Subject: cleaning trolley for hospital wards

We supply hospital cleaning teams. They need a hand-pushed trolley with two closed cabinets, one above the other, an open tray on top and a place for a mop bucket beside them. We expect to sell 5,000 a year at a middle price, so cost counts.

Loads, each spread over its area: 80 kg at the bucket, 50 kg in the lower cabinet, 40 kg in the upper one and 30 kg on top. Cleaners push, pull and steer with up to 200 N and lean on the handle with 250 N. The full trolley crosses 3 mm door strips and 10 mm lift sills. It must stay where it is parked. Empty, it weighs 20 kg at most, and two people lift it into a van by its top.

It may be 1,200 mm long at most, however the wheels point. Pushed straight with the cabinets shut, it must pass a 650 mm opening. Hands should be 800 to 1,050 mm above the floor. The bucket's foot is 350 by 380 mm, and an edge of at least 25 mm must keep it aboard.

Cabinet openings: at least 330 wide and 260 high. The lower cabinet also takes two of our drawers, 10 kg each: 370 mm across the side flanges, which are 15 mm thick; body 330 wide, 110 deep and 400 long. Doors swing back at least 160 degrees. A shut door withstands 50 N from inside at its free edge, yet opens with a gloved hand and no more than 20 N.

The trolley is wiped daily with detergent, alcohol and alkaline cleaners, and rinsed. It rubs along walls and should neither catch nor mark them. Wheels must be changeable on site. We may later add a waste-bag frame, so leave places to attach one.

**Design reasoning**

## What 200 kg does to a long, low trolley

The load is about 2,000 N: 1,300 N on the base, 400 N on the shelf between the cabinets and 300 N on the top tray. Standing still is the mild case. A 100 mm wheel meeting a square 10 mm sill needs a horizontal force of √(50² − 40²)/40 = 0.75 times its load. Whatever holds the wheels must take that.

Daily wet cleaning and knocks call for a material that needs no coating. Polypropylene (PP) suits this, but it is soft (about 1,400 MPa) and yields at 25 to 33 MPa. Depth, ribs and short spans must replace stiffness.

## Decks on posts, and a fifth wheel

The base is 900 × 500 mm. The cabinets take 476 mm of its length and the bucket the rest. Three decks are joined by eight identical-length posts.

| Choice | Taken | Alternative | Why it loses |
|---|---|---|---|
| Structure | Decks, posts and panels | Each cabinet moulded as one box | Needs a core nearly 500 mm deep, and any new height needs a new large mould |
| | | Welded steel frame and sheet | Chipped paint rusts under wet cleaning; every trolley needs cutting, welding and coating |
| Wheels | Five, one in the middle | Four at the corners | With a flat rib grid (I ≈ 430,000 mm⁴) the base sags 5·2,000·858³/(384·1,400·430,000) = 27 mm |
| Door catch | Turning cam | Magnet or ball catch | One that holds 50 N also needs 50 N to open; the limit is 20 N |
| Handle joint | Keys behind the tray's rim | Screws into the end wall | Leaning would pull directly on threads in a 3 mm wall |

## The base and its middle castor

An evenly loaded beam puts five eighths of its load on a middle prop. I take about half, 1,000 N, because the middle castor sits 2 mm higher than the others and bears only as the base sags. If it bore first, a full bucket beside empty cabinets would lever up the braked wheels at the handle end.

The floor is 4 mm thick. The ribs under it are 27 mm deep near the edges and 41 mm deep around the middle hub. Four 4 mm keels run through that hub's wall, which is 4.5 mm thick at its root. The hub also rises 19 mm above the floor, closed on top and braced by four ribs.

Castors have a plug-in stem with a grip ring, 18 × 40 mm at the corners and 18 × 60 mm in the middle, so they pull out for replacement. The wheel trails by 42 mm, so the socket takes bending even at rest. Its mouth flares to 19 mm over 3 mm to lead the ring in and keep pressure off the edge.

The bucket's place has a 32 mm kerb and about 396 × 428 mm clear. Two spare post sockets and two T-notches at its end can hold the later bag frame. Caps close the sockets.

## Posts that need no fixture

Each post is an open channel, 49 × 35 mm and 300 mm between shoulders. Its spigots wedge lengthwise in tapered sockets. The shoulders carry weight; one countersunk screw per joint stops the spigot pulling out when the trolley is lifted. End and back panels brace three sides, leaving the front for the doors.

Runners sit in pockets of the lower posts. Their ledges reach about 12 mm under each drawer flange.

## A door that must hold 50 N yet open with a glove

A wing knob turns a cam a quarter turn behind the edge of the right-hand front post. The cam reaches 6 mm past that edge, the last 1.5 mm being a lead-in bevel. At 50 N its blade sees about 50 × 17/32 mm³ = 27 MPa, which acetal bears.

A wave spring pulls four ridges under the knob into grooves in the door. Turning it out takes 14 to 20 N × 11 mm × tan(35° + 14° friction) = 0.18 to 0.25 N m, or at most 8 N at one wing tip.

Each door hangs on two opposed 8 mm steel pins, held between door lugs and screwed-on leaves. It cannot lift off.

## Two grips on a thin rim

The handle stands 86 mm out from the tray. Leaning with 250 N, centred 72 mm out, gives 18 N m. Over some 30 mm between pull and thrust, that is 600 N, shared by two keys in T-notches and two T-ribs on the tray. Pads on the handle's back take the thrust; two long screws stop it lifting.

## Pieces and processes

At 5,000 a year, and several times that for repeated pieces, injection moulds are justified. Colour is in the resin.

| Piece | Material | Process and what it asks |
|---|---|---|
| Base | PP | Straight pull, parted at floor level; all holes along the pull |
| Shelf, top tray | PP | Two slides core the screw holes in the end walls |
| Posts | PP | Open channel; slides form the spigots; an insert makes the cam's notch in two of the eight |
| Handle | PP, 30% glass | Hollow and ribbed from below; drafted windows |
| End panels | PP | Even walls; slides for the ears' holes |
| Back panels, runners, caps | PP | Straight pull, no undercuts |
| Doors | PP | Two slides core the hinge bores |
| Hinge leaves | PP, 30% glass | One slide for the pin's seat |
| Knobs, cams | Acetal | Small moulds; a slide forms the knob's spindle |
| Buffers | HDPE | Straight pull, pocketed from below |

Bought: four braked castors and a plain one with a 60 mm stem, all rated at 200 kg, hinge pins, wave springs and 52 stainless screws.

## Order of assembly

1. Press the caps into the base.
2. Build side frames from two posts and an end panel, shutting the runners into the lower two.
3. Lower these two into the base and screw them from below. Two screws go up through castor sockets, so this comes before the wheels.
4. Fit buffers, then castors, which hold the buffers on.
5. Add shelf, upper frames and tray, screwing each from the ends.
6. Drop in and screw the handle, then fit the back panels.
7. Build up each door with its latch and hinges, and screw it to its post.

## Check against the brief

| Target | Verdict |
|---|---|
| 200 kg standing | To be tested; estimated peak 12 MPa at the middle hub |
| 3 mm strips, full | **Missed from rest:** the middle wheel needs about 0.36 × 1,000 = 360 N, more than a 200 N push. To be tested rolling |
| 10 mm sills, full | **Missed from rest:** the middle wheel needs 0.75 × 1,000 = 750 N at the foot and about 0.593 × 1,375 = 815 N 3 mm up, more than a 200 N push. To be tested rolling |
| 200 N at the handle | To be tested, also with a blocked wheel |
| Leaning, 250 N | To be tested; on one grip I estimate 13 mm and 22 MPa in plain PP, too near its yield, so the handle is of the hinge leaves' glass-filled PP |
| Stays parked | To be tested; with a full bucket and empty cabinets each wheel at the handle's end carries only about 25 N by estimate, so the two castors at the bucket's end have brakes too. After a forward push their pedals lie under the base, 36 mm below its edge, too tight for a shoe; drawing the trolley back swings them out, to be tried with a full bucket, but turns those at the handle's end under. One pair must then hold alone: work out the steepest slope it holds on, or choose brakes that can be reached either way round |
| Mass 20 kg | To be tested; estimate 15 kg |
| Lifting by the top | To be tested; up to about 50 N per joint by estimate, as the weight hangs toward the bucket's side |
| Length 1,200 | Met: about 1,120 mm with wheels and pedals swung outwards |
| 650 mm opening | Met: 558 mm over the buffers |
| Hand height 800 to 1,050 mm | Met: grips from 899 to 932 mm |
| Bucket 350 × 380 mm, edge 25 mm | Met: 396 × 428 mm clear, 32 mm kerb |
| Openings 330 × 260 mm | Met: 367 mm between the door stops, 346 mm between the runners inside the lower cabinet; 300 high |
| Drawers | Met for size: 377 mm between the posts for 370 mm, 20 mm between ledges for the 15 mm flanges, which pass between the stops. Load to be tested |
| Door swing 160° | Met: 183° |
| Door hold 50 N, opening force 20 N | Hold to be tested; opening met by calculation, 8 N; the low wings are still to be tried with gloves |
| Cleaners | To be tested; alkali attacks the castors' zinc plating, so stainless stems must be asked for |
| Walls | Met only while the wheels trail and the trolley stands upright: the buffers reach 279 mm from the middle, the knobs with their 10 mm wings 257.5 + 9 + 10 = 276.5 mm. Wings of 22 mm would stand 9.5 mm beyond the buffers. The upper knob is some 590 mm above the buffers, so a lean of about 0.24° uses up its 2.5 mm; to be tested loaded, along a wall. A wheel swung sideways reaches 321 mm and a pedal about 358 mm, past them: rails along the base's sides must reach past the wheels, for which the opening leaves 46 mm a side, and the pedals be at least 33 mm shorter; larger round buffers would cover the pedals |
| Wheel change on site | To be tested |
| Later bag frame | Met: spare sockets and notches |
| Middle price | Not costed; moulds, pieces and the special castor must be priced before release |

The sill is the main trade-off. It bends the middle castor's stem with 750 × 78 + 1,000 × 42 = 100 N m. A 40 mm stem would press its socket's mouth with 4·750/(18·37) + 6·100,500/(18·37²) = 29 MPa without help from the shoulder, within PP's yield range. The middle castor therefore has a 60 mm stem, a special: over 57 mm the pressure is 4·750/(18·57) + 6·100,500/(18·57²) = 13 MPa. That is at the sill's foot. Where the floor beyond is level, the climbing wheel lifts the base's middle and takes about (1,250 − 1,000)/2 = 125 N more per millimetre. At 6 mm it carries 1,750 N and needs 0.43 × 1,750 = 750 N: 750 × 78 + 1,750 × 42 = 132 N m, or 4·750/(18·57) + 6·132,000/(18·57²) = 16 MPa. On top it bears nearly the whole trolley, about 215 kg against its rating of 200 kg. That overload stays open: this castor must be rated higher, with a stem that bears 132 N m (32·132,000/(π·18³) = 231 MPa). All this is for a slow climb; a rolling start strikes harder, so the loaded test must roll over the sill. The hub rises into the lower cabinet, so the bucket's floor stays where it is.

Next:

1. Test the middle socket, the brakes and the handle loaded. Release waits for these.
2. Try the low wings with gloves before the knobs' mould is ordered.
3. Ask the buyer whether a rolling start will do; from rest a strip takes 360 N and a sill up to 815 N. If not, ramps or a smaller load are needed.

design.py (build123d, millimetres) builds the pieces and their assembly, and ends with product, the parts list, where each made piece names the folder of its shop programs. Its other words: bodies: what moves as one, the first standing still; joins: how the copies of a body hold; joints: a tree, each at 0 in the pose drawn; after: joints that move first; holds_by: the pair that keeps a setting, or hand, or load; stops: copies that meet at the end of a range; followers: pushed along until they touch; rolls: how it runs on the floor; springs: their two ends; order: each copy with the way it comes from, and how far; show: about six seconds of the product at work; along: threaded on before the wire is fixed; carries: the load of its use; yearly: how many are made in a year; spec: the ratings, loads, sizes and flows of such a product; turn: leaves its place by turning. Part 1 of 2:

FILE: design.py
"""Cleaning trolley: two stacked cabinets, a top tray and a bucket platform on five castors."""
from math import cos, radians, sin, tan

from build123d import *


# Mouldings and screws
WALL, RIB, THIN_RIB, ROOT_R = 3, 2.1, 1.8, 1
DRAFT, RIB_DRAFT, SHUT_OFF = 1, 0.6, 5
SCREW_D, SCREW_L, HEAD_D, HEAD_H = 4.2, 16, 8, 3.5
POST_SCREW_L, KEY_SCREW_L, SINK = 19, 45, 0.4  # a countersunk head lies SINK below the face
PILOT, CLEAR, BOSS = 3.3, 4.8, 8.6

# Decks (base, shelf, top tray): x = 0 at the handle end, z = 0 on the deck's floor
LENGTH, WIDTH, CABINET = 900, 500, 476
RIM, FLOOR, CORNER = 32, 3, 5
BASE_FLOOR, BASE_RIB, BASE_RIBS, BELLY = 4, 2.8, 31, 82  # the base's ribs deepen toward its middle castor
BASE_RIB_X, BASE_RIB_Y = (7, 23, 45, 75, 115, 175, 235, 295, 355), (7, 23, 45, 75, 115, 165)  # from the middle castor
SHELF_RIBS, SHELF_BAYS, SOCKET = 26, 8, (44, 30)
SPRUE_D, BASE_SPRUE = 5.5, (LENGTH / 2 + 60, BASE_RIB_Y[1])  # a deck keeps the stub of its sprue on its ribs
CAP_SKIRT, CAP_GRIP = 14, 0.04
NOTCH_Y, NOTCH_X, NOTCH, MOUTH = 107, 10, (14, 24), 12
SHELF_RIB_Y = (47, NOTCH_Y - (NOTCH[1] + WALL) / 2, NOTCH_Y + (NOTCH[1] + WALL) / 2, 167)  # two back each notch
KEY_X, KEY_T, KEY_PAD = 11, 4.4, 34
HOOK_Y, HOOK_W, HOOK_NECK, HOOK_PAD = 232, 14, 4, 20  # T-ribs on the tray hold the ends of the handle's bar

# Posts
POST_W, POST_D, POST_H = 49, 35, 300
POST_X, POST_Y = (25, CABINET - 25), 232
SPIGOT_D, SPIGOT_L, LEAD_IN = 29, 28, 2
CROSS, WEB_Z = 10, 14.5  # a spigot's screws, from its shoulder and from the post's open side
CELL, CELLS, RUNG = 35, 8, 1.2
KEEPER_Z, KEEPER_AT, KEEPER = 16, [(-24, 9)], (24, 42)  # notch for the cam
INNER_Y, OUTER_Y = POST_Y - POST_D / 2, POST_Y + POST_D / 2
SPIGOT_Z = (POST_D - SPIGOT_D) / 2
SOCKETS = [(x, s * POST_Y) for x in POST_X for s in (-1, 1)]
SPARE_SOCKETS = [(LENGTH - POST_X[0], s * POST_Y) for s in (-1, 1)]
POST_SCREW_Y = INNER_Y + WEB_Z

# Panels and runners
FACE, EDGE = 8, 12  # a door's or end panel's depth outside and inside its parting line
MARGIN, RECESS, BAND_W, BAND_H, SLOPE = 44, 7, 100, 4, 70
PANEL_H, EAR_Y, EAR_Z, EAR_W = POST_H - 1.5, 2 * CELL, 24, 22  # ears
EAR_T = WALL - (EAR_Z - HEAD_D / 2) * tan(radians(RIB_DRAFT))
BACK_W, BACK_D, BEAD, BEAD_H, BEAD_PITCH = 375, 6.5, (296, 40), 5, 66
SPOT_D, SPOT_PITCH, SPOT_Y = 13, 83, -133
RUNNER_Y, LEDGE_PITCH, LEDGE_H, LEDGE_D = (-CELL / 2, 3.5 * CELL), 30, 10, 39
TONGUE_L, TONGUE_H, TONGUE_D, RUNNER_X = 7, 33.4, 20.4, 0.85

# Doors and hinges
DOOR_W, DOOR_H, DOOR_X = 373, 294, CABINET / 2 - POST_X[0]
DOOR_OPEN, DOOR_MOST, EDGE_RIB_Y = 62, 182.7, 116
KNUCKLE, AXIS_OUT, LUG_L, LUG_END, LUG_PLAY = 14, 8, 46, 98, 0.4
LUG_WALL = 4.2
LEAF_L, LEAF_SCREWS = 43, (122, 133)
PIN_D, PIN_L, PIN_GRIP, PIN_PLAY = 8, 50, 17, 0.25  # the pin lies loose between two blind bores

# Latch: z = 0 on the door's parting line
KNOB_X, WING_L, WING_H, WING_T, COLLAR = 372, 64, 10, 7, 28  # low wings stay behind the buffers
WING_RIB_Y = 11
SPINDLE, FLATS, SPINDLE_END, BEARING_END, SPRING_H = 10, 8, -20, -6.5, 3.2
STOP_R, STOP_END, CAM_WEB, CAM_PLAY = 12, -23, 3.6, 0.8
TOOTH, TOOTH_R, TOOTH_H, TOOTH_FLANK, KNOB_LIFT = (5, 3), 11, 0.7, 35, 1  # the detent
SPRING_D = 13.5
CAM_L, CAM_T, CAM_HUB, CAM_TIP = 36, 8, 17, 12
CAM_Z = KEEPER_Z - POST_D - AXIS_OUT - CAM_PLAY

# Handle: z = 0 at its top
REACH, BAR, GRIP, HANDLE_H, GRIP_H, NOSE = 86, 27, 28, 43, 33, 16
WINDOW_Y, GAP_Y, SPLAY = (78, 216), 40, 42
HANDLE_RIBS = (20, NOTCH_Y - 5, NOTCH_Y + 5, 150, 190, WINDOW_Y[1] + 1.3)

# Castors: x = 0 on the swivel axis, z = 0 on the floor
WHEEL_D, TREAD, TRAIL, CASTOR_H = 100, 28, 42, 125
FORK_W, HEAD_R, AXLE, RACE, FLANGE_T = 46, 29, 8, 30, 3
STEM_D, STEM_L, LONG_STEM, SHOULDER_D, GRIP_RING = 18, 40, 60, 50, 18.08  # plug-in stems 18 x 40, in the middle 18 x 60, and their shoulder
HUB_D, MIDDLE_HUB_D, EDGE_RIBS, GUSSET_L, GUSSET_T = 25.5, 27, (-9, 0, 9), 48, 4
FLARE_D, FLARE_L = 19, 3  # a socket's mouth leads the grip ring in, and keeps the stem's pressure off the hub's edge
RELIEF = 2  # the middle castor sits higher and bears as the base sags, so that it cannot lever the braked wheels off the floor
INSET, JOURNAL = 21, 40
BUFFER_D, BUFFER_H = 100, 14
PEDAL_PIVOT, PEDAL_W, PEDAL_TRAVEL = (63, 104), 38, 14
CASTORS = [(x, s * (WIDTH / 2 - INSET)) for x in (INSET, LENGTH - INSET) for s in (-1, 1)] + [(LENGTH / 2, 0)]
SEATS = [(x, y, RELIEF * (y == 0)) for x, y in CASTORS]
SWIVELS = (180, 198, 0, 0, 208)

# Heights above the floor
BASE_Z, STOREY = 172, POST_H + 2 * RIM
SHELF_Z, TRAY_Z = BASE_Z + STOREY, BASE_Z + 2 * STOREY
LEVELS = (BASE_Z + STOREY / 2, SHELF_Z + STOREY / 2)

CUT, CENTRE = Mode.SUBTRACT, [(0, 0)]


def drafted(sketch, z0, z1, draft=DRAFT, mode=Mode.ADD, blend=0):
    """Extrudes a plan from z0 to z1, narrowing on the way; blend rounds the edges at z1."""
    start, solids = Plane((0, 0, z0), z_dir=(0, 0, z1 - z0)), []
    for face in sketch.faces():
        solid = Solid.extrude(Pos(0, 0, z0) * face, (0, 0, z1 - z0))
        if draft:
            solid = solid.draft(solid.faces().filter_by(Axis.Z, reverse=True), start, draft)
        if blend:
            solid = solid.fillet(blend, solid.edges().group_by(Axis.Z)[-1 if z1 > z0 else 0])
        solids.append(solid)
    add(solids, mode=mode)


def pads(size, z0, z1, at=CENTRE, r=0, draft=DRAFT, mode=Mode.ADD, blend=0):
    """Rectangular pads, ribs or pockets, with corners of radius r."""
    with BuildSketch() as plan, Locations(*at):
        RectangleRounded(*size, r) if r else Rectangle(*size)
    drafted(plan.sketch, z0, z1, draft, mode, blend)


def rounds(d, z0, z1, at=CENTRE, draft=RIB_DRAFT, mode=Mode.ADD):
    """Round bosses or holes."""
    with BuildSketch() as plan, Locations(*at):
        Circle(d / 2)
    drafted(plan.sketch, z0, z1, draft, mode)


def disc(outer, bore, z0, z1, r=0):
    """A plain disc or ring about z, its outer edges rounded by r."""
    with BuildPart() as ring:
        rounds(outer, z0, z1, draft=0)
        if r:
            fillet(ring.edges().filter_by(GeomType.CIRCLE), r)
        if bore:
            rounds(bore, z0, z1, draft=0, mode=CUT)
    return ring.part


def deck_hollow(x0, x1, way, sockets, notches=(), floor=FLOOR):
    """The room above (way 1) or below (-1) a deck's floor, clear of its socket and notch blocks."""
    blocks = [(at, (POST_W, POST_D)) for at in sockets] + [(at, (NOTCH[0] + 2 * WALL, NOTCH[1] + 2 * WALL)) for at in notches]
    with BuildPart() as hollow:
        with BuildSketch(mode=Mode.PRIVATE) as plan:
            with Locations(((x0 + x1) / 2, 0)):
                walls = Rectangle(x1 - x0 - 2 * WALL, WIDTH - 2 * WALL).wire()
            for at, size in blocks:
                with Locations(at):
                    RectangleRounded(*size, 2.4, mode=CUT)
            fillet([v for v in plan.vertices() if walls.distance_to(v) < 0.01], 1.5)
        drafted(plan.sketch, way * RIM, min(way * floor, 0), RIB_DRAFT, blend=ROOT_R if way > 0 else 0)
    return hollow.part


def cross_screws(way):
    """The screws that pass through a deck's end walls into its upper (way 1) or lower (-1) sockets; z points out of the head."""
    face = (RIM - CROSS) * tan(radians(DRAFT)) + SINK
    return [Location(Plane((x, s * POST_SCREW_Y, way * (RIM - CROSS)), z_dir=(out, 0, 0))) for x, out in ((face, -1), (CABINET - face, 1)) for s in (-1, 1)]


def foot_screws():
    """The screws that pass up through the base's floor into the posts."""
    return [Pos(x, s * POST_SCREW_Y, -1) * Rot(180, 0, 0) for x in POST_X for s in (-1, 1)]


def countersink(depth, above):
    """A moulded hole for a countersunk screw, with z = 0 on top of the head."""
    with BuildPart() as hole:
        with BuildSketch(Plane.XZ):
            Polygon((0, -depth), (CLEAR / 2, -depth), (CLEAR / 2, (CLEAR - HEAD_D) / 2), (HEAD_D / 2 + 0.1, 0.1), (HEAD_D / 2 + 0.1, above), (0, above), align=None)
        revolve(axis=Axis.Z)
    return hole.part


def cut_sockets(way, places):
    pads(SOCKET, way * RIM, min(way * FLOOR, 0), places, 1, RIB_DRAFT, CUT)


def cut_notches(places):
    """T-slots in an end rim, for the handle and other fittings."""
    with BuildSketch() as plan:
        for x, y in places:
            with Locations(Pos(x, y) * Rot(0, 0, 180 * (x == NOTCH_X))):
                RectangleRounded(*NOTCH, 0.8)
                Rectangle(2 * NOTCH_X, MOUTH, align=(Align.MIN, Align.CENTER))
    drafted(plan.sketch, RIM, 0, mode=CUT)


def base_grid():
    """The ribs under the base: closest and deepest over the middle castor, and in threes from corner to corner."""
    keel = CASTOR_H + RELIEF - BASE_Z
    span_x, span_y = LENGTH - 2 * INSET, WIDTH - 2 * INSET
    with BuildPart() as belly:
        pads((LENGTH, WIDTH), 0, -BASE_RIBS, draft=0)
        pads((LENGTH - 1.5 * BUFFER_D, WIDTH - BUFFER_D + 20), -BASE_RIBS, keel, draft=BELLY)
    with BuildPart() as grid:
        pads((BASE_RIB, WIDTH - 4), -BASE_FLOOR, keel - 1, [(s * x, 0) for x in BASE_RIB_X for s in (-1, 1)], draft=RIB_DRAFT)
        pads((LENGTH - 4, BASE_RIB), -BASE_FLOOR, keel - 1, [(0, s * y) for y in BASE_RIB_Y for s in (-1, 1)], draft=RIB_DRAFT)
        add(belly.part, mode=Mode.INTERSECT)
        pads((BASE_RIB, span_y - GUSSET_L), -BASE_FLOOR, -BASE_RIBS, [(s * span_x / 2 + x, 0) for x in EDGE_RIBS for s in (-1, 1)], draft=RIB_DRAFT)
        pads((span_x - GUSSET_L, BASE_RIB), -BASE_FLOOR, -BASE_RIBS, [(0, s * span_y / 2 + y) for y in EDGE_RIBS for s in (-1, 1)], draft=RIB_DRAFT)
        # The middle castor's hub; the four keels that run through its wall are thicker there
        rounds(MIDDLE_HUB_D, -BASE_FLOOR, keel)
        pads((2 * BASE_RIB_X[2], GUSSET_T), -BASE_FLOOR, keel, [(0, s * BASE_RIB_Y[0]) for s in (-1, 1)], draft=RIB_DRAFT)
        pads((GUSSET_T, 2 * BASE_RIB_Y[2]), -BASE_FLOOR, keel, [(s * BASE_RIB_X[0], 0) for s in (-1, 1)], draft=RIB_DRAFT)
    return Pos(LENGTH / 2, 0) * grid.part


def corner_boss():
    """A hub for a castor's stem, with eight spokes and, toward the base's middle (+x, +y), half a tube; the buffer turns on these."""
    foot, diagonal = CASTOR_H - BASE_Z, (INSET - 2) / cos(radians(45))
    with BuildPart() as boss:
        # Gussets lead into the edge ribs
        pads((GUSSET_L, GUSSET_T), -BASE_FLOOR, -RIM, [(GUSSET_L / 2, y) for y in EDGE_RIBS], draft=RIB_DRAFT)
        pads((GUSSET_T, GUSSET_L), -BASE_FLOOR, -RIM, [(x, GUSSET_L / 2) for x in EDGE_RIBS], draft=RIB_DRAFT)
        rounds(JOURNAL - WALL, -BASE_FLOOR, -RIM, draft=0, mode=CUT)
        with BuildSketch(mode=Mode.PRIVATE) as wheel:
            Circle(JOURNAL / 2)
            Circle(JOURNAL / 2 - WALL, mode=CUT)
            Rectangle(JOURNAL, JOURNAL, 45, align=(Align.MIN, Align.CENTER), mode=Mode.INTERSECT)
            Circle(HUB_D / 2)
            with PolarLocations(0, 4, angular_range=180):
                Rectangle(JOURNAL + 1, BASE_RIB)
            Circle(JOURNAL / 2, mode=Mode.INTERSECT)
        drafted(wheel.sketch, -BASE_FLOOR, foot, RIB_DRAFT)
        # Two slanted spokes run on into the skirt
        with BuildSketch(mode=Mode.PRIVATE) as tie:
            Rectangle(2 * diagonal, BASE_RIB, -45)
        drafted(tie.sketch, -BASE_FLOOR, -BASE_RIBS, RIB_DRAFT)
    return boss.part


def make_base():
    notches = [(LENGTH - NOTCH_X, s * NOTCH_Y) for s in (-1, 1)]
    foot, feet = CASTOR_H - BASE_Z, [(screw.position.X, screw.position.Y) for screw in foot_screws()]
    crown = foot + RELIEF + LONG_STEM + 1  # the end of the middle castor's socket
    with BuildPart() as base:
        for way in (1, -1):
            pads((LENGTH, WIDTH), 0, way * RIM, [(LENGTH / 2, 0)], CORNER)
        add(deck_hollow(0, CABINET, 1, SOCKETS), mode=CUT)
        add(deck_hollow(CABINET - WALL, LENGTH, 1, SPARE_SOCKETS, notches), mode=CUT)
        add(deck_hollow(0, LENGTH, -1, [], floor=BASE_FLOOR), mode=CUT)
        cut_sockets(1, SOCKETS + SPARE_SOCKETS)
        cut_notches(notches)
        rounds(SPRUE_D, -BASE_FLOOR, foot, [BASE_SPRUE])
        add(base_grid())
        # The middle castor's hub rises into the lower cabinet, braced by four ribs
        rounds(MIDDLE_HUB_D, 0, crown + WALL, CASTORS[4:])
        pads((GUSSET_L, BASE_RIB), 0, crown, CASTORS[4:], draft=RIB_DRAFT)
        pads((BASE_RIB, GUSSET_L), 0, crown, CASTORS[4:], draft=RIB_DRAFT)
        # Blind sockets for the castors' stems
        with Locations(*[Pos(at) * Rot(0, 0, turn) for at, turn in zip(CASTORS, (0, -90, 90, 180))]):
            add(corner_boss())
        rounds(STEM_D, foot, -BASE_FLOOR, CASTORS[:4], 0, CUT)
        rounds(STEM_D, foot, crown, CASTORS[4:], 0, CUT)
        with Locations(*[(x, y, foot + z) for x, y, z in SEATS]):
            Cone(FLARE_D / 2, STEM_D / 2, FLARE_L, align=(Align.CENTER, Align.CENTER, Align.MIN), mode=CUT)
        # Pads under the posts; their screws are driven up two castor sockets and two gaps in the ribs
        rounds(HEAD_D + WALL, 0, RIM - SPIGOT_L, feet)
        rounds(HEAD_D + 2, foot, -BASE_FLOOR, feet[2:], mode=CUT)
        with Locations(*foot_screws()):
            add(countersink(2 * WALL, BASE_FLOOR), mode=CUT)
    return base.part


def cabinet_deck(sockets, notches):
    """A deck that stands on four posts, with sockets or notches on top."""
    across = [(CABINET / 2, 0)] + [(CABINET / 2, s * y) for y in SHELF_RIB_Y for s in (-1, 1)]
    with BuildPart() as deck:
        for way in (1, -1):
            pads((CABINET, WIDTH), 0, way * RIM, [(CABINET / 2, 0)], CORNER)
        add(deck_hollow(0, CABINET, 1, sockets, notches), mode=CUT)
        add(deck_hollow(0, CABINET, -1, SOCKETS), mode=CUT)
        for way in (-1, 1) if sockets else (-1,):
            cut_sockets(way, SOCKETS)
            with Locations(*cross_screws(way)):
                add(countersink(WALL, 1), mode=CUT)
        if notches:
            cut_notches(notches)
        # Ribs and the sprue's stub
        rounds(SPRUE_D, -FLOOR, -RIM, [(CABINET / 2, 0)])
        pads((CABINET - 4, RIB), -FLOOR, -SHELF_RIBS, across, draft=RIB_DRAFT)
        pads((RIB, WIDTH - 4), -FLOOR, -SHELF_RIBS, [(k * CABINET / SHELF_BAYS, 0) for k in range(1, SHELF_BAYS)], draft=RIB_DRAFT)
    return deck.part


def make_shelf():
    return cabinet_deck(SOCKETS, [])


def make_top_tray():
    keys, hook_x = [(KEY_X, s * NOTCH_Y) for s in (-1, 1)], -WALL - 0.7
    with BuildPart() as tray:
        add(cabinet_deck([], [(x, s * NOTCH_Y) for x in (NOTCH_X, CABINET - NOTCH_X) for s in (-1, 1)]))
        # Bosses for the handle's screws, and T-ribs that stand inside its bar
        rounds(BOSS, -FLOOR, RIM - KEY_SCREW_L - 4, keys)
        pads((RIB, NOTCH[1] + WALL), -FLOOR, RIM - KEY_SCREW_L - 2, keys, draft=RIB_DRAFT)
        rounds(PILOT, 0, RIM - KEY_SCREW_L - 2, keys, mode=CUT)
        with BuildSketch(mode=Mode.PRIVATE) as hooks, Locations(*[(hook_x, s * HOOK_Y) for s in (-1, 1)]):
            Rectangle(HOOK_NECK, HOOK_W, align=(Align.MAX, Align.CENTER))
            Rectangle(2 - hook_x, HOOK_NECK, align=(Align.MIN, Align.CENTER))
        drafted(hooks.sketch, 0, RIM - WALL)
    return tray.part


def spigot():
    """A post's upper spigot. It wedges between its socket's end walls, and takes a screw in either flank or in its tip."""
    root, tip, side = POST_H / 2, POST_H / 2 + SPIGOT_L, SOCKET[0] / 2
    narrow, top = side - SPIGOT_L * tan(radians(RIB_DRAFT)), POST_D - SPIGOT_Z
    room = (2 * (narrow - WALL), SPIGOT_L - WALL), [(0, (root + tip - WALL) / 2)]
    with BuildPart() as plug:
        with BuildSketch(Plane.XY.offset(SPIGOT_Z)):
            Polygon((-side, root), (side, root), (narrow, tip), (-narrow, tip), align=None)
        extrude(amount=SPIGOT_D)
        chamfer(plug.edges().group_by(Axis.Y)[-1], LEAD_IN)
        pads(room[0], SPIGOT_Z, WEB_Z - RIB / 2, room[1], 1.5, RIB_DRAFT, CUT)
        pads(room[0], top, WEB_Z + RIB / 2, room[1], 1.5, RIB_DRAFT, CUT)
        with Locations((0, root + CROSS, WEB_Z)):
            Cylinder(BOSS / 2, 2 * narrow - WALL, rotation=(0, 90, 0))
            Cylinder(BOSS / 2 - 0.3, SPIGOT_L - CROSS, rotation=(-90, 0, 0), align=(Align.CENTER, Align.CENTER, Align.MIN))
        add(spigot_pilots(), mode=CUT)
    return plug.part


def spigot_pilots():
    """The pilot holes in the upper spigot's two flanks and its tip."""
    with BuildPart() as pilot:
        rounds(PILOT, 0, 1 - POST_SCREW_L)
    mouths = [Plane((s * SOCKET[0] / 2, POST_H / 2 + CROSS, WEB_Z), z_dir=(s, 0, 0)) for s in (-1, 1)]
    return [mouth * pilot.part for mouth in (*mouths, Plane((0, POST_H / 2 + SPIGOT_L + 1, WEB_Z), z_dir=(0, 1, 0)))]


def make_post():
    """Lies along y, open side on z = 0, smooth face up."""
    inside, last = POST_W - 2 * WALL, POST_H / 2 - WALL - (CELLS * CELL + RUNG) / 2
    face_holes, ears = [(0, s * y) for y in LEAF_SCREWS for s in (-1, 1)], [(0, s * EAR_Y) for s in (-1, 1)]
    with BuildPart() as post:
        with BuildSketch(Plane.XZ) as section:
            Trapezoid(POST_W, POST_D, 90 - DRAFT, align=(Align.CENTER, Align.MIN))
            fillet(section.vertices().group_by(Axis.Y)[-1], 3)
        extrude(amount=POST_H / 2, both=True)
        with PolarLocations(0, 2):
            add(spigot())
        pads((POST_W + 10, 4), 0, POST_D + AXIS_OUT - EDGE, [(0, y + s * LEDGE_PITCH / 2) for y in RUNNER_Y for s in (-1, 1)])  # nubs; the shut door stops on them
        # Ladder of pockets, webs beside the runners' tongues and screw bosses
        pads((inside, CELL - RUNG), 0, POST_D - WALL, [(0, (k + 0.5 - CELLS / 2) * CELL) for k in range(CELLS)], 1.5, RIB_DRAFT, CUT, ROOT_R)
        pads((inside, last), 0, POST_D - WALL, [(0, s * (POST_H / 2 - WALL - last / 2)) for s in (-1, 1)], 1.5, RIB_DRAFT, CUT, ROOT_R)
        pads((THIN_RIB, CELL), POST_D - WALL, 0, [(0, y) for y in RUNNER_Y], draft=RIB_DRAFT)
        rounds(BOSS, POST_D - WALL, POST_D - SCREW_L, face_holes)
        rounds(PILOT, POST_D, POST_D - SCREW_L + 2, face_holes, mode=CUT)
        rounds(BOSS + 0.4, POST_D - WALL, 0, ears)
        rounds(PILOT, 0, POST_D - WALL, ears, mode=CUT)
    return post.part


def make_latch_post():
    """A post with a notch in the side that faces the door; the cam turns in behind its edge."""
    with BuildPart() as post:
        add(make_post())
        pads(KEEPER, 0, KEEPER_Z, KEEPER_AT, draft=SHUT_OFF, mode=CUT)
    return post.part

def dished_body(w, h, inset):
    """The outside (inset 0) or the room inside (inset WALL) of a shell with a recessed face and a raised middle band."""
    floor, run = FACE - RECESS - inset, BAND_H * tan(radians(SLOPE + 8))
    with BuildPart() as recess:
        pads((w - 2 * MARGIN, h - 2 * MARGIN), FACE - inset, floor, r=22, draft=SLOPE)
        with BuildSketch(Plane.XZ):
            Polygon((-BAND_W / 2, floor), (BAND_W / 2, floor), (BAND_W / 2 - run, floor + BAND_H), (run - BAND_W / 2, floor + BAND_H), align=None)
        extrude(amount=h, both=True, mode=CUT)
    with BuildPart() as body:
        if inset:
            pads((w - 2 * inset, h - 2 * inset), -EDGE, FACE - inset, r=2)
        else:
            pads((w, h), 0, FACE, r=CORNER)
            pads((w, h), 0, -EDGE, r=CORNER)
        fillet(body.edges().group_by(Axis.Z)[-1], 4 - inset)
        add(recess.part, mode=CUT)
    return body.part


def make_end_panel():
    with BuildPart() as panel:
        add(dished_body(2 * INNER_Y, PANEL_H, 0))
        add(dished_body(2 * INNER_Y, PANEL_H, WALL), mode=CUT)
        # Ears that lie on the posts' bosses
        ears = [(s * (INNER_Y - WALL / 2), t * EAR_Y) for s in (-1, 1) for t in (-1, 1)]
        pads((WALL, EAR_W), 0, -EAR_Z - 8, ears, draft=RIB_DRAFT)
        with Locations(*[(s * (INNER_Y - 1), t * EAR_Y, -EAR_Z) for s in (-1, 1) for t in (-1, 1)]):
            Cylinder(6, 2, rotation=(0, 90, 0))
            Cylinder(CLEAR / 2, 2 * WALL, rotation=(0, 90, 0), mode=CUT)
    return panel.part

def make_back_panel():
    """z points into the cabinet."""
    beads = [(0, (k - 1.5) * BEAD_PITCH) for k in range(4)]
    with BuildPart() as panel:
        pads((BACK_W, PANEL_H), 0, BACK_D, r=4, blend=2)
        pads(BEAD, BACK_D, BACK_D + BEAD_H, beads, 16, 45, blend=5)
        pads((2 * DOOR_X + 20, 2 * LEAF_SCREWS[1] + 20), 0, WALL, r=CORNER)  # flanges on the rear posts
        pads((BACK_W - 2 * WALL, PANEL_H - 2 * WALL), 0, BACK_D - WALL, r=1.5, mode=CUT, blend=ROOT_R)
        pads((BEAD[0] - 2, BEAD[1] - 2), BACK_D - WALL, BACK_D - WALL + BEAD_H, beads, 15, 45, CUT, 2)
        rounds(SPOT_D, BACK_D, BACK_D - 0.4, [(k * SPOT_PITCH, SPOT_Y) for k in (-1, 0, 1)], 30, CUT)
        rounds(CLEAR + 1, 0, WALL, [(s * DOOR_X, t * LEAF_SCREWS[1]) for s in (-1, 1) for t in (-1, 1)], 0, CUT)
    return panel.part


def make_runner():
    """Twin ledges for a drawer; z points into the cabinet."""
    span, ledges = 2 * INNER_Y - 0.6, [(0, s * LEDGE_PITCH / 2) for s in (-1, 1)]
    with BuildPart() as runner:
        for wall, mode in ((0, Mode.ADD), (RIB, CUT)):
            pads((span + 2 * (TONGUE_L - wall), TONGUE_H - 2 * wall), 0, TONGUE_D - wall, CENTRE, 3.5 - wall, RIB_DRAFT, mode, 2.8 - wall)
            pads((span - 2 * wall, LEDGE_H - 2 * wall), 0, LEDGE_D - wall, ledges, 3.5 - wall, RIB_DRAFT, mode, 2.8 - wall)
    return runner.part


def hinge_bore(way):
    """The pin's seat in a door lug, and the coring behind it."""
    seat = PIN_L - PIN_GRIP
    with BuildPart() as bore:
        rounds(PIN_D + PIN_PLAY, LUG_END, LUG_END - seat, draft=0)
        rounds(PIN_D - 0.4, LUG_END - seat, LUG_END - LUG_L + WALL)
    return Rot(-90 * way, 0, 0) * bore.part


def detent_teeth():
    """Four ridges under the knob's collar; the wave spring draws them into like grooves in the door, upright and level."""
    with BuildPart() as teeth:
        with BuildSketch(mode=Mode.PRIVATE) as plan, PolarLocations(TOOTH_R, 4):
            Rectangle(*TOOTH)
        drafted(plan.sketch, FACE, FACE - TOOTH_H, 90 - TOOTH_FLANK)
    return teeth.part


def make_door():
    """The hinge axis is y; z points outward."""
    near, far, middle = DOOR_X - DOOR_W / 2, DOOR_X + DOOR_W / 2, LUG_END - LUG_L / 2
    knob = [(KNOB_X, 0)]
    with BuildPart() as room:  # ribs run across the door from each lug's three walls
        add(dished_body(DOOR_W, DOOR_H, WALL))
        pads((DOOR_W, RIB), FACE, -EDGE, [(0, s * middle + t * (LUG_L - LUG_WALL) / 2) for s in (-1, 1) for t in (-1, 0, 1)], draft=RIB_DRAFT, mode=CUT)
    shell = dished_body(DOOR_W, DOOR_H, 0) - room.part
    with BuildPart() as door:
        with Locations((DOOR_X, 0)):
            add(shell)
        with BuildSketch(Plane.XZ.offset(middle), Plane.XZ.offset(-middle)):
            Circle(KNUCKLE / 2)
            Rectangle(near + 2.5, KNUCKLE, align=(Align.MIN, Align.CENTER))
        extrude(amount=LUG_L / 2, both=True)
        pockets = [(near / 2 + 3, s * middle + t * (LUG_L - LUG_WALL) / 4) for s in (-1, 1) for t in (-1, 1)]
        pads((near - 6, (LUG_L - 3 * LUG_WALL) / 2), -KNUCKLE / 2, KNUCKLE / 2 - WALL, pockets, 1, mode=CUT)
        add([hinge_bore(1), hinge_bore(-1)], mode=CUT)
        for z in (FACE - 4, -EDGE):
            pads((3, 2.5), 0, z, [(far - 0.3, s * EDGE_RIB_Y) for s in (-1, 1)], 1)  # ribs on the free edge
        # The knob's bearing, and a wall round it whose two ends stop the cam
        rounds(CAM_HUB + 0.5, FACE - WALL, BEARING_END - SPRING_H + KNOB_LIFT, knob)
        rounds(SPRING_D + 0.6, BEARING_END - SPRING_H, BEARING_END, knob, mode=CUT)
        pads((THIN_RIB, 2 * STOP_R), FACE - WALL, BEARING_END + 1, knob, draft=RIB_DRAFT)
        pads((far - 2 - KNOB_X + STOP_R, THIN_RIB), FACE - WALL, BEARING_END + 1, [((far - 2 + KNOB_X - STOP_R) / 2, 0)], draft=RIB_DRAFT)
        rounds(SPINDLE + 0.3, FACE, BEARING_END, knob, 0, CUT)
        with Locations(*knob):
            add(detent_teeth(), mode=CUT)
        with BuildSketch(mode=Mode.PRIVATE) as stop, Locations(*knob):
            Circle(STOP_R + 1.5)
            Circle(STOP_R - 1, mode=CUT)
            with Locations((0.3 - CAM_WEB / 2, 0.3 - CAM_WEB / 2)):
                Rectangle(20, 20, align=Align.MIN, mode=CUT)
        drafted(stop.sketch, FACE - WALL, STOP_END, RIB_DRAFT)
    return door.part


def make_hinge_leaf():
    """The hinge axis is y, the bearing face y = 0."""
    screws = [(0, y - LUG_END - LUG_PLAY) for y in LEAF_SCREWS]
    with BuildPart() as leaf:
        pads((KNUCKLE + 0.3, 2 * LEAF_L), -AXIS_OUT, KNUCKLE / 2, r=7, blend=6)
        split(bisect_by=Plane.XZ, keep=Keep.BOTTOM)
        rounds(HEAD_D + 1.6, KNUCKLE / 2, WALL - AXIS_OUT, screws, DRAFT, CUT)
        rounds(CLEAR, 0, -AXIS_OUT, screws, 0, CUT)
        with BuildSketch(Plane.XZ):
            Circle((PIN_D + PIN_PLAY) / 2)
        extrude(amount=-PIN_GRIP - LUG_PLAY, mode=CUT)  # the pin's seat
    return leaf.part


def make_knob():
    """Turns about z; the wing lies in the plane x = 0."""
    root = FACE + 1
    with BuildPart() as half:
        with BuildSketch(mode=Mode.PRIVATE) as wing:
            with BuildLine():
                Polyline((-WING_L / 2, root + 3), (-WING_L / 2, root), (WING_L / 2, root), (WING_L / 2, root + 3))
                ThreePointArc((WING_L / 2, root + 3), (0, root + WING_H), (-WING_L / 2, root + 3))
            make_face()
            fillet(wing.vertices(), 1.5)
        drafted(wing.sketch, 0, WING_T / 2, 2, blend=1.2)
        with BuildSketch(mode=Mode.PRIVATE) as dish:
            with BuildLine():
                arc = ThreePointArc((2.5 - WING_L / 2, root + 2), (0, root + WING_H - 2.5), (WING_L / 2 - 2.5, root + 2))
                Line(arc @ 1, arc @ 0)
            make_face()
            fillet(dish.vertices(), 1)
        drafted(dish.sketch, WING_T / 2, WALL / 2, 10, CUT)
        pads((2, 7.5), 0, 6, [(s * WING_RIB_Y, root + 3.75) for s in (-1, 1)], draft=3)
        rounds(9, 0, 9, [(0, root + 4)], 3)
        rounds(5, 9, WALL / 2, [(0, root + 4)], DRAFT, CUT)
    with BuildPart() as knob:
        add(Plane.YZ * half.part)
        mirror(about=Plane.YZ)
        with BuildSketch(Plane.XZ):
            Polygon((0, SPINDLE_END), (SPINDLE / 2 - 0.5, SPINDLE_END), (SPINDLE / 2, SPINDLE_END + 0.5), (SPINDLE / 2, FACE), (COLLAR / 2, FACE), (COLLAR / 2, FACE + 1.8), (0, FACE + 2.2), align=None)
        revolve(axis=Axis.Z)
        add(detent_teeth())
        pads((2, SPINDLE), SPINDLE_END, BEARING_END, [(s * (FLATS / 2 + 1), 0) for s in (-1, 1)], draft=0, mode=CUT)
        rounds(PILOT, SPINDLE_END, FACE, mode=CUT)
    return knob.part


def make_cam():
    """Turns about z; the blade points along y."""
    back, parting = CAM_Z - CAM_T, CAM_Z - WALL
    with BuildPart() as cam:
        with BuildSketch(mode=Mode.PRIVATE) as blade, Locations((0, (CAM_L - CAM_TIP / 2) / 2)):
            SlotCenterToCenter(CAM_L - CAM_TIP / 2, CAM_TIP, 90)
        drafted(blade.sketch, parting, CAM_Z)
        chamfer(cam.edges().group_by(Axis.Z)[-1], 1.5)  # leads the blade in behind the post
        drafted(blade.sketch, parting, back)
        with BuildSketch(Plane.YZ):
            Polygon((-CAM_TIP, back), (CAM_L - CAM_TIP, back), (CAM_HUB / 2 - 3, parting), (-CAM_TIP, parting), align=None)
        extrude(amount=CAM_TIP, both=True, mode=CUT)
        rounds(CAM_HUB, parting, BEARING_END - SPRING_H, draft=DRAFT)
        pads((CAM_WEB, 8), CAM_Z, BEARING_END - SPRING_H, [(0, STOP_R - 1)], draft=RIB_DRAFT)  # meets the door's stops
        pads((CAM_TIP - 5, CAM_L - 12), back, parting, [(0, CAM_L / 2 + 3.5)], 3, mode=CUT)
        rounds(CAM_HUB - 2 * WALL, back, SPINDLE_END - WALL, mode=CUT)
        rounds(CLEAR, back, SPINDLE_END, draft=0, mode=CUT)
        with BuildSketch(mode=Mode.PRIVATE) as socket:
            Circle(SPINDLE / 2 + 0.17)
            Rectangle(FLATS + 0.34, CAM_HUB, mode=Mode.INTERSECT)
        drafted(socket.sketch, BEARING_END, SPINDLE_END, RIB_DRAFT, CUT)
    return cam.part


def handle_body(inset):
    """The outside of the handle (inset 0), or the room inside it (inset WALL)."""
    splay, side = tan(radians(SPLAY)), WIDTH / 2
    with BuildPart() as body:
        with BuildSketch(mode=Mode.PRIVATE) as plan:
            half = [(-0.4, side), (-REACH, side), (-REACH, GAP_Y + (REACH - BAR) * splay), (-BAR, GAP_Y)]
            Polygon(*half, *[(x, -y) for x, y in half[::-1]], align=None)
            fillet(plan.vertices(), 7)
            if inset:
                offset(amount=-inset)
        drafted(plan.sketch, -HANDLE_H, -inset)
        with BuildSketch(Plane.XZ), Locations((inset, -0.4 * inset)):
            Polygon((-REACH - 1, -NOSE - 1), (NOSE - REACH + 1, 1), (-REACH - 1, 1), align=None)
        extrude(amount=WIDTH, both=True, mode=CUT)
        with BuildSketch(mode=Mode.PRIVATE) as windows:
            Polygon((-BAR, WINDOW_Y[0]), (-BAR, WINDOW_Y[1]), (GRIP - REACH, WINDOW_Y[1]), (GRIP - REACH, WINDOW_Y[0] + (REACH - GRIP - BAR) * splay), align=None)
            fillet(windows.vertices(), 4)
            if inset:
                offset(amount=inset)
            mirror(about=Plane.XZ)
        drafted(windows.sketch, 0, -HANDLE_H, mode=CUT)
        if not inset:
            fillet([e for e in body.edges() if e.bounding_box().min.Z > -NOSE - 1], 2.5)
    return body.part


def handle_step():
    """What the grips lack of the bar's depth."""
    with BuildPart() as step:
        pads((REACH, WIDTH + 20), -HANDLE_H, -GRIP_H, [(1 - BAR - REACH / 2, 0)], draft=20)
    return step.part


def handle_pad_steel(x):
    """The outlines of the four bearing pads, where the mould's core stands up behind the bar."""
    with BuildPart() as steel:
        for width, y in ((KEY_PAD, NOTCH_Y), (HOOK_PAD, HOOK_Y)):
            pads((KEY_PAD, width), -HANDLE_H, 0, [(x, s * y) for s in (-1, 1)], draft=SHUT_OFF)
    return steel.part


def make_handle():
    keys, hooks = ([s * y for s in (-1, 1)] for y in (NOTCH_Y, HOOK_Y))
    with BuildPart() as bearing:  # pads that bear on the tray's end wall
        for width, places in ((KEY_PAD, keys), (HOOK_PAD, hooks)):
            pads((WALL, width), 0, -HANDLE_H, [(0.3 - WALL / 2, y) for y in places], draft=RIB_DRAFT)
        add(handle_pad_steel(0), mode=Mode.INTERSECT)
    with BuildPart() as room:
        add(handle_body(WALL))
        pads((2 * WALL, KEY_PAD - 9), -HANDLE_H, -WALL, [(0.8 - 2 * WALL, y) for y in keys], 1.5, RIB_DRAFT)  # evens the wall behind the pads
        pads((REACH, RIB), 0, -HANDLE_H, [(-REACH / 2, s * y) for y in HANDLE_RIBS for s in (-1, 1)], draft=RIB_DRAFT, mode=CUT)  # ribs
    with BuildPart() as handle:
        # Under its cap each key has a hollow neck and a bar behind the notch's lips
        add(bearing.part)
        add(handle_body(0))
        pads((NOTCH[0] - 0.5, NOTCH[1] - 0.5), 0, -WALL, [(NOTCH_X, y) for y in keys])
        pads((KEY_T, NOTCH[1] - 0.5), 0, -RIM, [(NOTCH_X - (NOTCH[0] - 0.5 - KEY_T) / 2, y) for y in keys])
        with BuildSketch(mode=Mode.PRIVATE) as necks, Locations(*[(KEY_X, y) for y in keys]):
            Circle((MOUTH - 0.6) / 2)
            Rectangle(KEY_X + 2, MOUTH - 0.6, align=(Align.MAX, Align.CENTER))
        drafted(necks.sketch, 0, -RIM)
        pads((6, 5.5), -RIM, -WALL, [(3.3, y) for y in keys], 1, RIB_DRAFT, CUT)
        rounds(CLEAR, 0, -RIM, [(KEY_X, y) for y in keys], -RIB_DRAFT, CUT)
        pads((4 * WALL, HOOK_NECK + 1), -HANDLE_H, -WALL, [(0, y) for y in hooks], mode=CUT)  # slots for the tray's T-ribs
        add([room.part, handle_step()], mode=CUT)
    return handle.part


def make_socket_cap():
    w, d = (side + 2 * CAP_GRIP for side in SOCKET)
    with BuildPart() as cap:
        pads((POST_W, POST_D), 0, WALL, r=4, blend=1.5)
        # A skirt with eight crush ribs
        pads((w - 1, d - 1), 0, -CAP_SKIRT, r=2, draft=RIB_DRAFT)
        pads((w, 2), 0, 2 - CAP_SKIRT, [(0, s * d / 4) for s in (-1, 1)], draft=RIB_DRAFT)
        pads((2, d), 0, 2 - CAP_SKIRT, [(s * w / 4, 0) for s in (-1, 1)], draft=RIB_DRAFT)
        pads((w - 4.4, d - 4.4), -CAP_SKIRT, 0, r=1, draft=RIB_DRAFT, mode=CUT)
    return cap.part


def make_buffer():
    with BuildPart() as buffer:
        rounds(BUFFER_D, 0, BUFFER_H, draft=DRAFT)
        fillet(buffer.edges().group_by(Axis.Z)[-1], 5)
        rounds(JOURNAL + 0.2, BUFFER_H, 0, mode=CUT)
        with BuildSketch(mode=Mode.PRIVATE) as pockets:
            Circle(BUFFER_D / 2 - WALL)
            Circle(JOURNAL / 2 + WALL, mode=CUT)
            with PolarLocations(0, 4, angular_range=180):
                Rectangle(BUFFER_D, 1.5, mode=CUT)
        drafted(pockets.sketch, 0, BUFFER_H - WALL, mode=CUT)
    return buffer.part


def make_castor_stem(length=STEM_L):
    with BuildPart() as stem:
        rounds(STEM_D, CASTOR_H, CASTOR_H + length, draft=0)
        chamfer(stem.edges().group_by(Axis.Z)[-1], 1.5)
        rounds(GRIP_RING, CASTOR_H + length - 12, CASTOR_H + length - 6, draft=0)  # its split grip ring, as squeezed in the socket
        rounds(SHOULDER_D, CASTOR_H - FLANGE_T, CASTOR_H, draft=0)
        rounds(RACE, CASTOR_H - 14, CASTOR_H - FLANGE_T, draft=0)  # swivel bearing
    return stem.part


def make_castor_fork(braked=False):
    top, hub = CASTOR_H - FLANGE_T - 0.5, (TRAIL, WHEEL_D / 2)
    tail = [(56, 88), (74, 95), (74, 116)] if braked else [(56, 84), (56, 114)]
    end = tail[-1][0]
    with BuildPart() as fork:
        with BuildSketch() as plan:
            with BuildLine():
                ThreePointArc((0, HEAD_R), (-HEAD_R, 0), (0, -HEAD_R))
                side = [(0, HEAD_R), (26, FORK_W / 2), (end + 1, FORK_W / 2)]
                Polyline(*side, *[(x, -y) for x, y in side[::-1]])
            make_face()
            fillet(plan.vertices().group_by(Axis.X)[-1], 4)
        extrude(amount=top)
        with BuildSketch(Plane.XZ):
            with BuildLine():
                Polyline((55.5, 54), (52, 68), *tail, (48, top), (3 - HEAD_R, top), (-HEAD_R - 1, 96))
                ThreePointArc((-HEAD_R - 1, 96), (-15, 71), (8, 55))
                Line((8, 55), (34, 38.5))
                ThreePointArc((34, 38.5), (51, 39), (55.5, 54))
            make_face()
        extrude(amount=FORK_W, both=True, mode=Mode.INTERSECT)
        rounds(RACE + 0.2, top, CASTOR_H - 14, draft=0, mode=CUT)
        with Locations(Plane.XZ * Pos(*hub)):
            Cylinder(WHEEL_D / 2 + 4, TREAD + 4, mode=CUT)
            Cylinder(AXLE / 2, FORK_W)
            with Locations((0, 0, FORK_W / 2), (0, 0, -FORK_W / 2)):
                add(disc(18, 0, -2.5, 2.5, 2))
        if braked:
            pads((40, PEDAL_W + 1), 80, top, [(70, 0)], draft=0, mode=CUT)
            with Locations(Plane.XZ * Pos(*PEDAL_PIVOT)):
                Cylinder(2, FORK_W + 1)
        else:
            with BuildSketch(Plane.XZ.offset(FORK_W / 2), Plane.XZ.offset(-FORK_W / 2)):  # a sunk panel in each cheek
                Polygon((28, 112), (35, 96), (37, 68), (60, 68), (60, 112), align=None)
            extrude(amount=1, both=True, mode=CUT)
    return fork.part


def make_brake_pedal():
    with BuildPart() as pedal:
        with BuildSketch(Plane.XZ) as side:
            Polygon((50, 121), (50, 112), (60, 98), (76, 94), (81, 88.5), (87, 91), (97, 90), (104, 83), (110, 86), (107, 92), (128, 97), (128, 104), (106, 102), (88, 111), (70, 117), align=None)
            fillet(side.vertices(), 2)
            with Locations(PEDAL_PIVOT):
                Circle(2.1, mode=CUT)
            with Locations(Pos(70, 117) * Rot(0, 0, -15)), GridLocations(6, 0, 5, 1):  # grooves for the foot
                Circle(1.4, mode=CUT)
        extrude(amount=PEDAL_W / 2, both=True)
        with Locations(Plane.XZ * Pos(96, 97)):
            Cylinder(2, PEDAL_W + 1)
    return pedal.part


def make_tyre():
    return disc(WHEEL_D, 78, -TREAD / 2, TREAD / 2, 8)


def make_wheel_centre():
    return disc(78, AXLE + 0.1, -TREAD / 2, TREAD / 2)


def make_thread_guard():
    return disc(65, AXLE, TREAD / 2 + 0.2, TREAD / 2 + 2, 0.8)


def make_wave_spring():
    return disc(SPRING_D, SPINDLE + 0.5, 0, SPRING_H)


def make_hinge_pin():
    with BuildPart() as pin:
        rounds(PIN_D, 0, PIN_L, draft=0)
        chamfer(pin.edges().filter_by(GeomType.CIRCLE), 0.6)
    return pin.part


def make_screw(length=SCREW_L, countersunk=False):
    top = 0 if countersunk else HEAD_H
    head = [(SCREW_D / 2, (SCREW_D - HEAD_D) / 2), (HEAD_D / 2, 0)] if countersunk else [(SCREW_D / 2, 0), (HEAD_D / 2, 0), (HEAD_D / 2, 2), (2.6, top)]
    with BuildPart() as screw:
        with BuildSketch(Plane.XZ):
            Polygon((0, -length), (0.4, -length), (SCREW_D / 2, 0.8 * SCREW_D - length), *head, (0, top), align=None)
        revolve(axis=Axis.Z)
        for size in ((4.4, 1), (1, 4.4)):
            pads(size, top, top - 1.5, draft=5, mode=CUT)
    return screw.part


def upright(x, y, z, turn):
    """Stands a piece up: its y points up, its z to the front and then round by turn."""
    return Pos(x, y, z) * Rot(0, 0, turn) * Rot(90, 0, 0)


FLIP = Rot(180, 0, 0)
POSTS = [upright(x, s * INNER_Y, z, 90 + 90 * s) for z in LEVELS for x in POST_X for s in (-1, 1)]
ENDS = [upright(x + s * EAR_Z, 0, z, 90 * s) for z in LEVELS for x, s in zip(POST_X, (-1, 1))]
RUNNERS = [upright(x + s * RUNNER_X, 0, LEVELS[0] + y, 90 * s) for x, s in zip(POST_X, (1, -1)) for y in RUNNER_Y]
BACKS = [upright(CABINET / 2, OUTER_Y + WALL, z, 0) for z in LEVELS]
DOORS = [upright(POST_X[0], -OUTER_Y - AXIS_OUT, z - LUG_PLAY, -DOOR_OPEN) for z in LEVELS]
LATCHES = [door * Pos(KNOB_X, 0) for door in DOORS]
LEAVES = [upright(POST_X[0], -OUTER_Y - AXIS_OUT, z, 0) * Rot(0, 0, turn) * Pos(0, LUG_END + LUG_PLAY) for z in LEVELS for turn in (180, 0)]
FORKS = [Pos(seat) * Rot(0, 0, turn) for seat, turn in zip(SEATS, SWIVELS)]
WHEELS = [fork * upright(TRAIL, 0, WHEEL_D / 2, 0) for fork in FORKS]
PEDALS = [fork * upright(PEDAL_PIVOT[0], 0, PEDAL_PIVOT[1], 0) for fork in FORKS[:4]]

if __name__ == "__main__":
    post, latch_post, cap = make_post(), make_latch_post(), make_socket_cap()
    end_panel, back_panel, runner = make_end_panel(), make_back_panel(), make_runner()
    door, leaf, pin, knob, cam, spring = make_door(), make_hinge_leaf(), make_hinge_pin(), make_knob(), make_cam(), make_wave_spring()
    buffer, stem, long_stem = make_buffer(), make_castor_stem(), make_castor_stem(LONG_STEM)
    fork, brake_fork = make_castor_fork(), make_castor_fork(True)
    pedal, tyre, centre, guard, screw = make_brake_pedal(), make_tyre(), make_wheel_centre(), make_thread_guard(), make_screw()
    post_screw, key_screw = make_screw(POST_SCREW_L, True), make_screw(KEY_SCREW_L)

    assembly = Compound(children=[
        Pos(0, 0, BASE_Z) * make_base(),  # Base-1
        Pos(0, 0, SHELF_Z) * make_shelf(),  # Shelf-1
        Pos(0, 0, TRAY_Z) * make_top_tray(),  # Top tray-1
        Pos(0, 0, TRAY_Z + RIM) * make_handle(),  # Handle-1
        *[place * post for k, place in enumerate(POSTS) if k % 4 != 2],  # Post
        *[place * latch_post for place in POSTS[2::4]],  # Latch post
        *[place * end_panel for place in ENDS],  # End panel
        *[place * back_panel for place in BACKS],  # Back panel
        *[place * runner for place in RUNNERS],  # Runner
        *[Pos(x, y, BASE_Z + RIM) * cap for x, y in SPARE_SOCKETS],  # Socket cap
        *[place * door for place in DOORS],  # Door
        *[place * leaf for place in LEAVES],  # Hinge leaf
        *[place * upright(0, PIN_GRIP, 0, 0) * pin for place in LEAVES],  # Hinge pin
        *[place * knob for place in LATCHES],  # Knob
        *[place * cam for place in LATCHES],  # Cam
        *[place * Pos(0, 0, BEARING_END - SPRING_H) * spring for place in LATCHES],  # Wave spring
        *[Pos(x, y, CASTOR_H) * buffer for x, y in CASTORS[:4]],  # Buffer
        *[place * stem for place in FORKS[:4]],  # Castor stem
        *[place * long_stem for place in FORKS[4:]],  # Long castor stem
        *[place * brake_fork for place in FORKS[:4]],  # Braked castor fork
        *[place * pedal for place in FORKS[:4]],  # Brake pedal
        *[place * fork for place in FORKS[4:]],  # Castor fork
        *[place * centre for place in WHEELS],  # Wheel centre
        *[place * tyre for place in WHEELS],  # Tyre
        *[place * side * guard for place in WHEELS for side in (Pos(), FLIP)],  # Thread guard
        *[Pos(0, 0, BASE_Z) * place * post_screw for place in foot_screws()],  # Post screw
        *[Pos(0, 0, z) * place * post_screw for z, way in ((SHELF_Z, -1), (SHELF_Z, 1), (TRAY_Z, -1)) for place in cross_screws(way)],  # Post screw
        *[place * Pos(0, s * EAR_Y, -EAR_T) * FLIP * screw for place in POSTS for s in (-1, 1)],  # End screw
        *[place * Pos(s * DOOR_X, t * LEAF_SCREWS[1]) * FLIP * screw for place in BACKS for s in (-1, 1) for t in (-1, 1)],  # Back screw
        *[place * Pos(0, s * y, POST_D + WALL) * screw for place in POSTS[::4] for s in (-1, 1) for y in LEAF_SCREWS],  # Hinge screw
        *[place * Pos(0, 0, SPINDLE_END - WALL) * FLIP * screw for place in LATCHES],  # Cam screw
        *[Pos(KEY_X, s * NOTCH_Y, TRAY_Z + RIM) * key_screw for s in (-1, 1)],  # Handle screw
    ])


def copies(name, *numbers):
    return [f"{name}-{n}" for n in numbers]


def put(names, way, travel=40):
    return {"put": names, "from": way, "travel": travel}


UP, DOWN, FRONT, REAR, LEFT, RIGHT = [0, 0, 1], [0, 0, -1], [0, -1, 0], [0, 1, 0], [-1, 0, 0], [1, 0, 0]
OUTWARD = Vector(-sin(radians(DOOR_OPEN)), -cos(radians(DOOR_OPEN)), 0)
STOREYS = {1: "lower", 2: "upper"}
SIDES = {1: ("Post-1", "Post-2"), 2: ("Latch post-1", "Post-3"), 3: ("Post-4", "Post-5"), 4: ("Latch post-2", "Post-6")}
FORK_OF = dict(enumerate(copies("Braked castor fork", 1, 2, 3, 4) + copies("Castor fork", 1), 1))
STEM_OF = dict(enumerate(copies("Castor stem", 1, 2, 3, 4) + copies("Long castor stem", 1), 1))
CASTOR = "swivel castor 100 mm, plug-in stem with grip ring and shoulder 50, 200 kg, stem 18 x 40 with total-lock brake or 18 x 60 plain"  # two articles, 4 braked and 1 plain
DARK, MID, LIGHT, BLUE = "#5c616c plastic", "#6c717b plastic", "#9b9c9b plastic", "#1fb4e6 plastic"


def castor(n):
    return [STEM_OF[n], FORK_OF[n], f"Wheel centre-{n}", f"Tyre-{n}", *copies("Thread guard", 2 * n - 1, 2 * n)] + [f"Brake pedal-{n}"] * (n < 5)


def side_frame(n):
    """Two posts with an end panel, and below with two runners, built aside and lowered into their sockets."""
    runners = [put(copies("Runner", 2 * n - 1, 2 * n), REAR)] * (n < 3)
    return [{"group": f"side {n}", "steps": [
        {"put": [SIDES[n][0]]}, put([f"End panel-{n}"], REAR), put(copies("End screw", 4 * n - 3, 4 * n - 2), REAR), *runners,
        put([SIDES[n][1]], REAR), put(copies("End screw", 4 * n - 1, 4 * n), FRONT)]}, put([f"@side {n}"], UP, 60)]


def end_screws(first):
    """Four post screws, driven from outside through a deck's two end walls."""
    return [put(copies("Post screw", first, first + 1), LEFT), put(copies("Post screw", first + 2, first + 3), RIGHT)]


def hung_door(n):
    steps = [{"put": [f"Door-{n}"]}, put([f"Knob-{n}"], OUTWARD), *[put([f"{name}-{n}"], -OUTWARD) for name in ("Wave spring", "Cam", "Cam screw")]]
    for k, way in ((2 * n - 1, DOWN), (2 * n, UP)):
        steps += [put([f"{name}-{k}"], way, 2 * PIN_L) for name in ("Hinge pin", "Hinge leaf")]
    return [{"group": f"door {n}", "steps": steps}, put([f"@door {n}"], FRONT), put(copies("Hinge screw", *range(4 * n - 3, 4 * n + 1)), FRONT)]


product = {
    "name": "Cleaning trolley with two cabinets",
    "yearly": 5000,
    "pieces": {
        **{name: {"folder": name.lower().replace(" ", "_"), "material": material, "finish": finish} for name, material, finish in (
            ("Base", "PP", DARK), ("Shelf", "PP", DARK), ("Top tray", "PP", DARK), ("Post", "PP", DARK), ("Latch post", "PP", DARK),
            ("Socket cap", "PP", DARK), ("Handle", "PP-GF30", MID), ("Back panel", "PP", MID), ("Runner", "PP", MID), ("Buffer", "HDPE", "#626367 plastic"),
            ("End panel", "PP", LIGHT), ("Door", "PP", LIGHT), ("Hinge leaf", "PP-GF30", LIGHT),
            ("Knob", "acetal (POM)", BLUE), ("Cam", "acetal (POM)", BLUE))},
        **{f"{name} screw": {"bought": "TAPPING 4.2x16", "finish": "stainless steel"} for name in ("End", "Back", "Hinge", "Cam")},
        "Handle screw": {"bought": "TAPPING 4.2x45", "finish": "stainless steel"},
        "Post screw": {"bought": "countersunk thread-forming screw for plastics 4.2 x 19, A2", "material": "stainless steel 304", "finish": "stainless steel", "grams": 1.6,
                       "threads": [{"male": True, "d": SCREW_D, "pitch": -1.9, "from": [0, 0, -2], "to": [0, 0, -POST_SCREW_L]}]},
        "Hinge pin": {"bought": "ISO2338 8x50", "finish": "stainless steel"},
        "Wave spring": {"bought": "crest-to-crest wave spring, shaft 10, bore 14, free height 5, 22 N at 2.2", "material": "stainless spring steel 301", "finish": "stainless steel", "grams": 0.5},
        "Castor stem": {"bought": CASTOR, "material": "steel", "finish": "zinc steel", "grams": 170},
        "Long castor stem": {"bought": CASTOR, "material": "steel", "finish": "zinc steel", "grams": 210},
        **{name: {"bought": CASTOR, "material": material, "finish": finish, "grams": grams} for name, material, finish, grams in (
            ("Castor fork", "PA6-GF30", DARK, 150), ("Braked castor fork", "PA6-GF30", DARK, 170), ("Brake pedal", "PA6-GF30", DARK, 35),
            ("Wheel centre", "PP", "#56b9d3 plastic", 80), ("Tyre", "TPE", "#47474a rubber", 85), ("Thread guard", "PP", DARK, 6))},
    },
    "bodies": {
        "frame": ["Base-1"],
        **{f"{s} door": [f"Door-{n}", f"Wave spring-{n}"] for n, s in STOREYS.items()},
        **{f"{s} knob": [f"{name}-{n}" for name in ("Knob", "Cam", "Cam screw")] for n, s in STOREYS.items()},
        **{f"fork {n}": [FORK_OF[n], *copies("Thread guard", 2 * n - 1, 2 * n)] for n in FORK_OF},
        **{f"wheel {n}": [f"Wheel centre-{n}", f"Tyre-{n}"] for n in FORK_OF},
        **{f"pedal {n}": [f"Brake pedal-{n}"] for n in (1, 2, 3, 4)},
        **{f"buffer {n}": [f"Buffer-{n}"] for n in (1, 2, 3, 4)},
    },
    "joins": [[copy, "Base-1", "press"] for copy in copies("Socket cap", 1, 2) + [*STEM_OF.values()]],
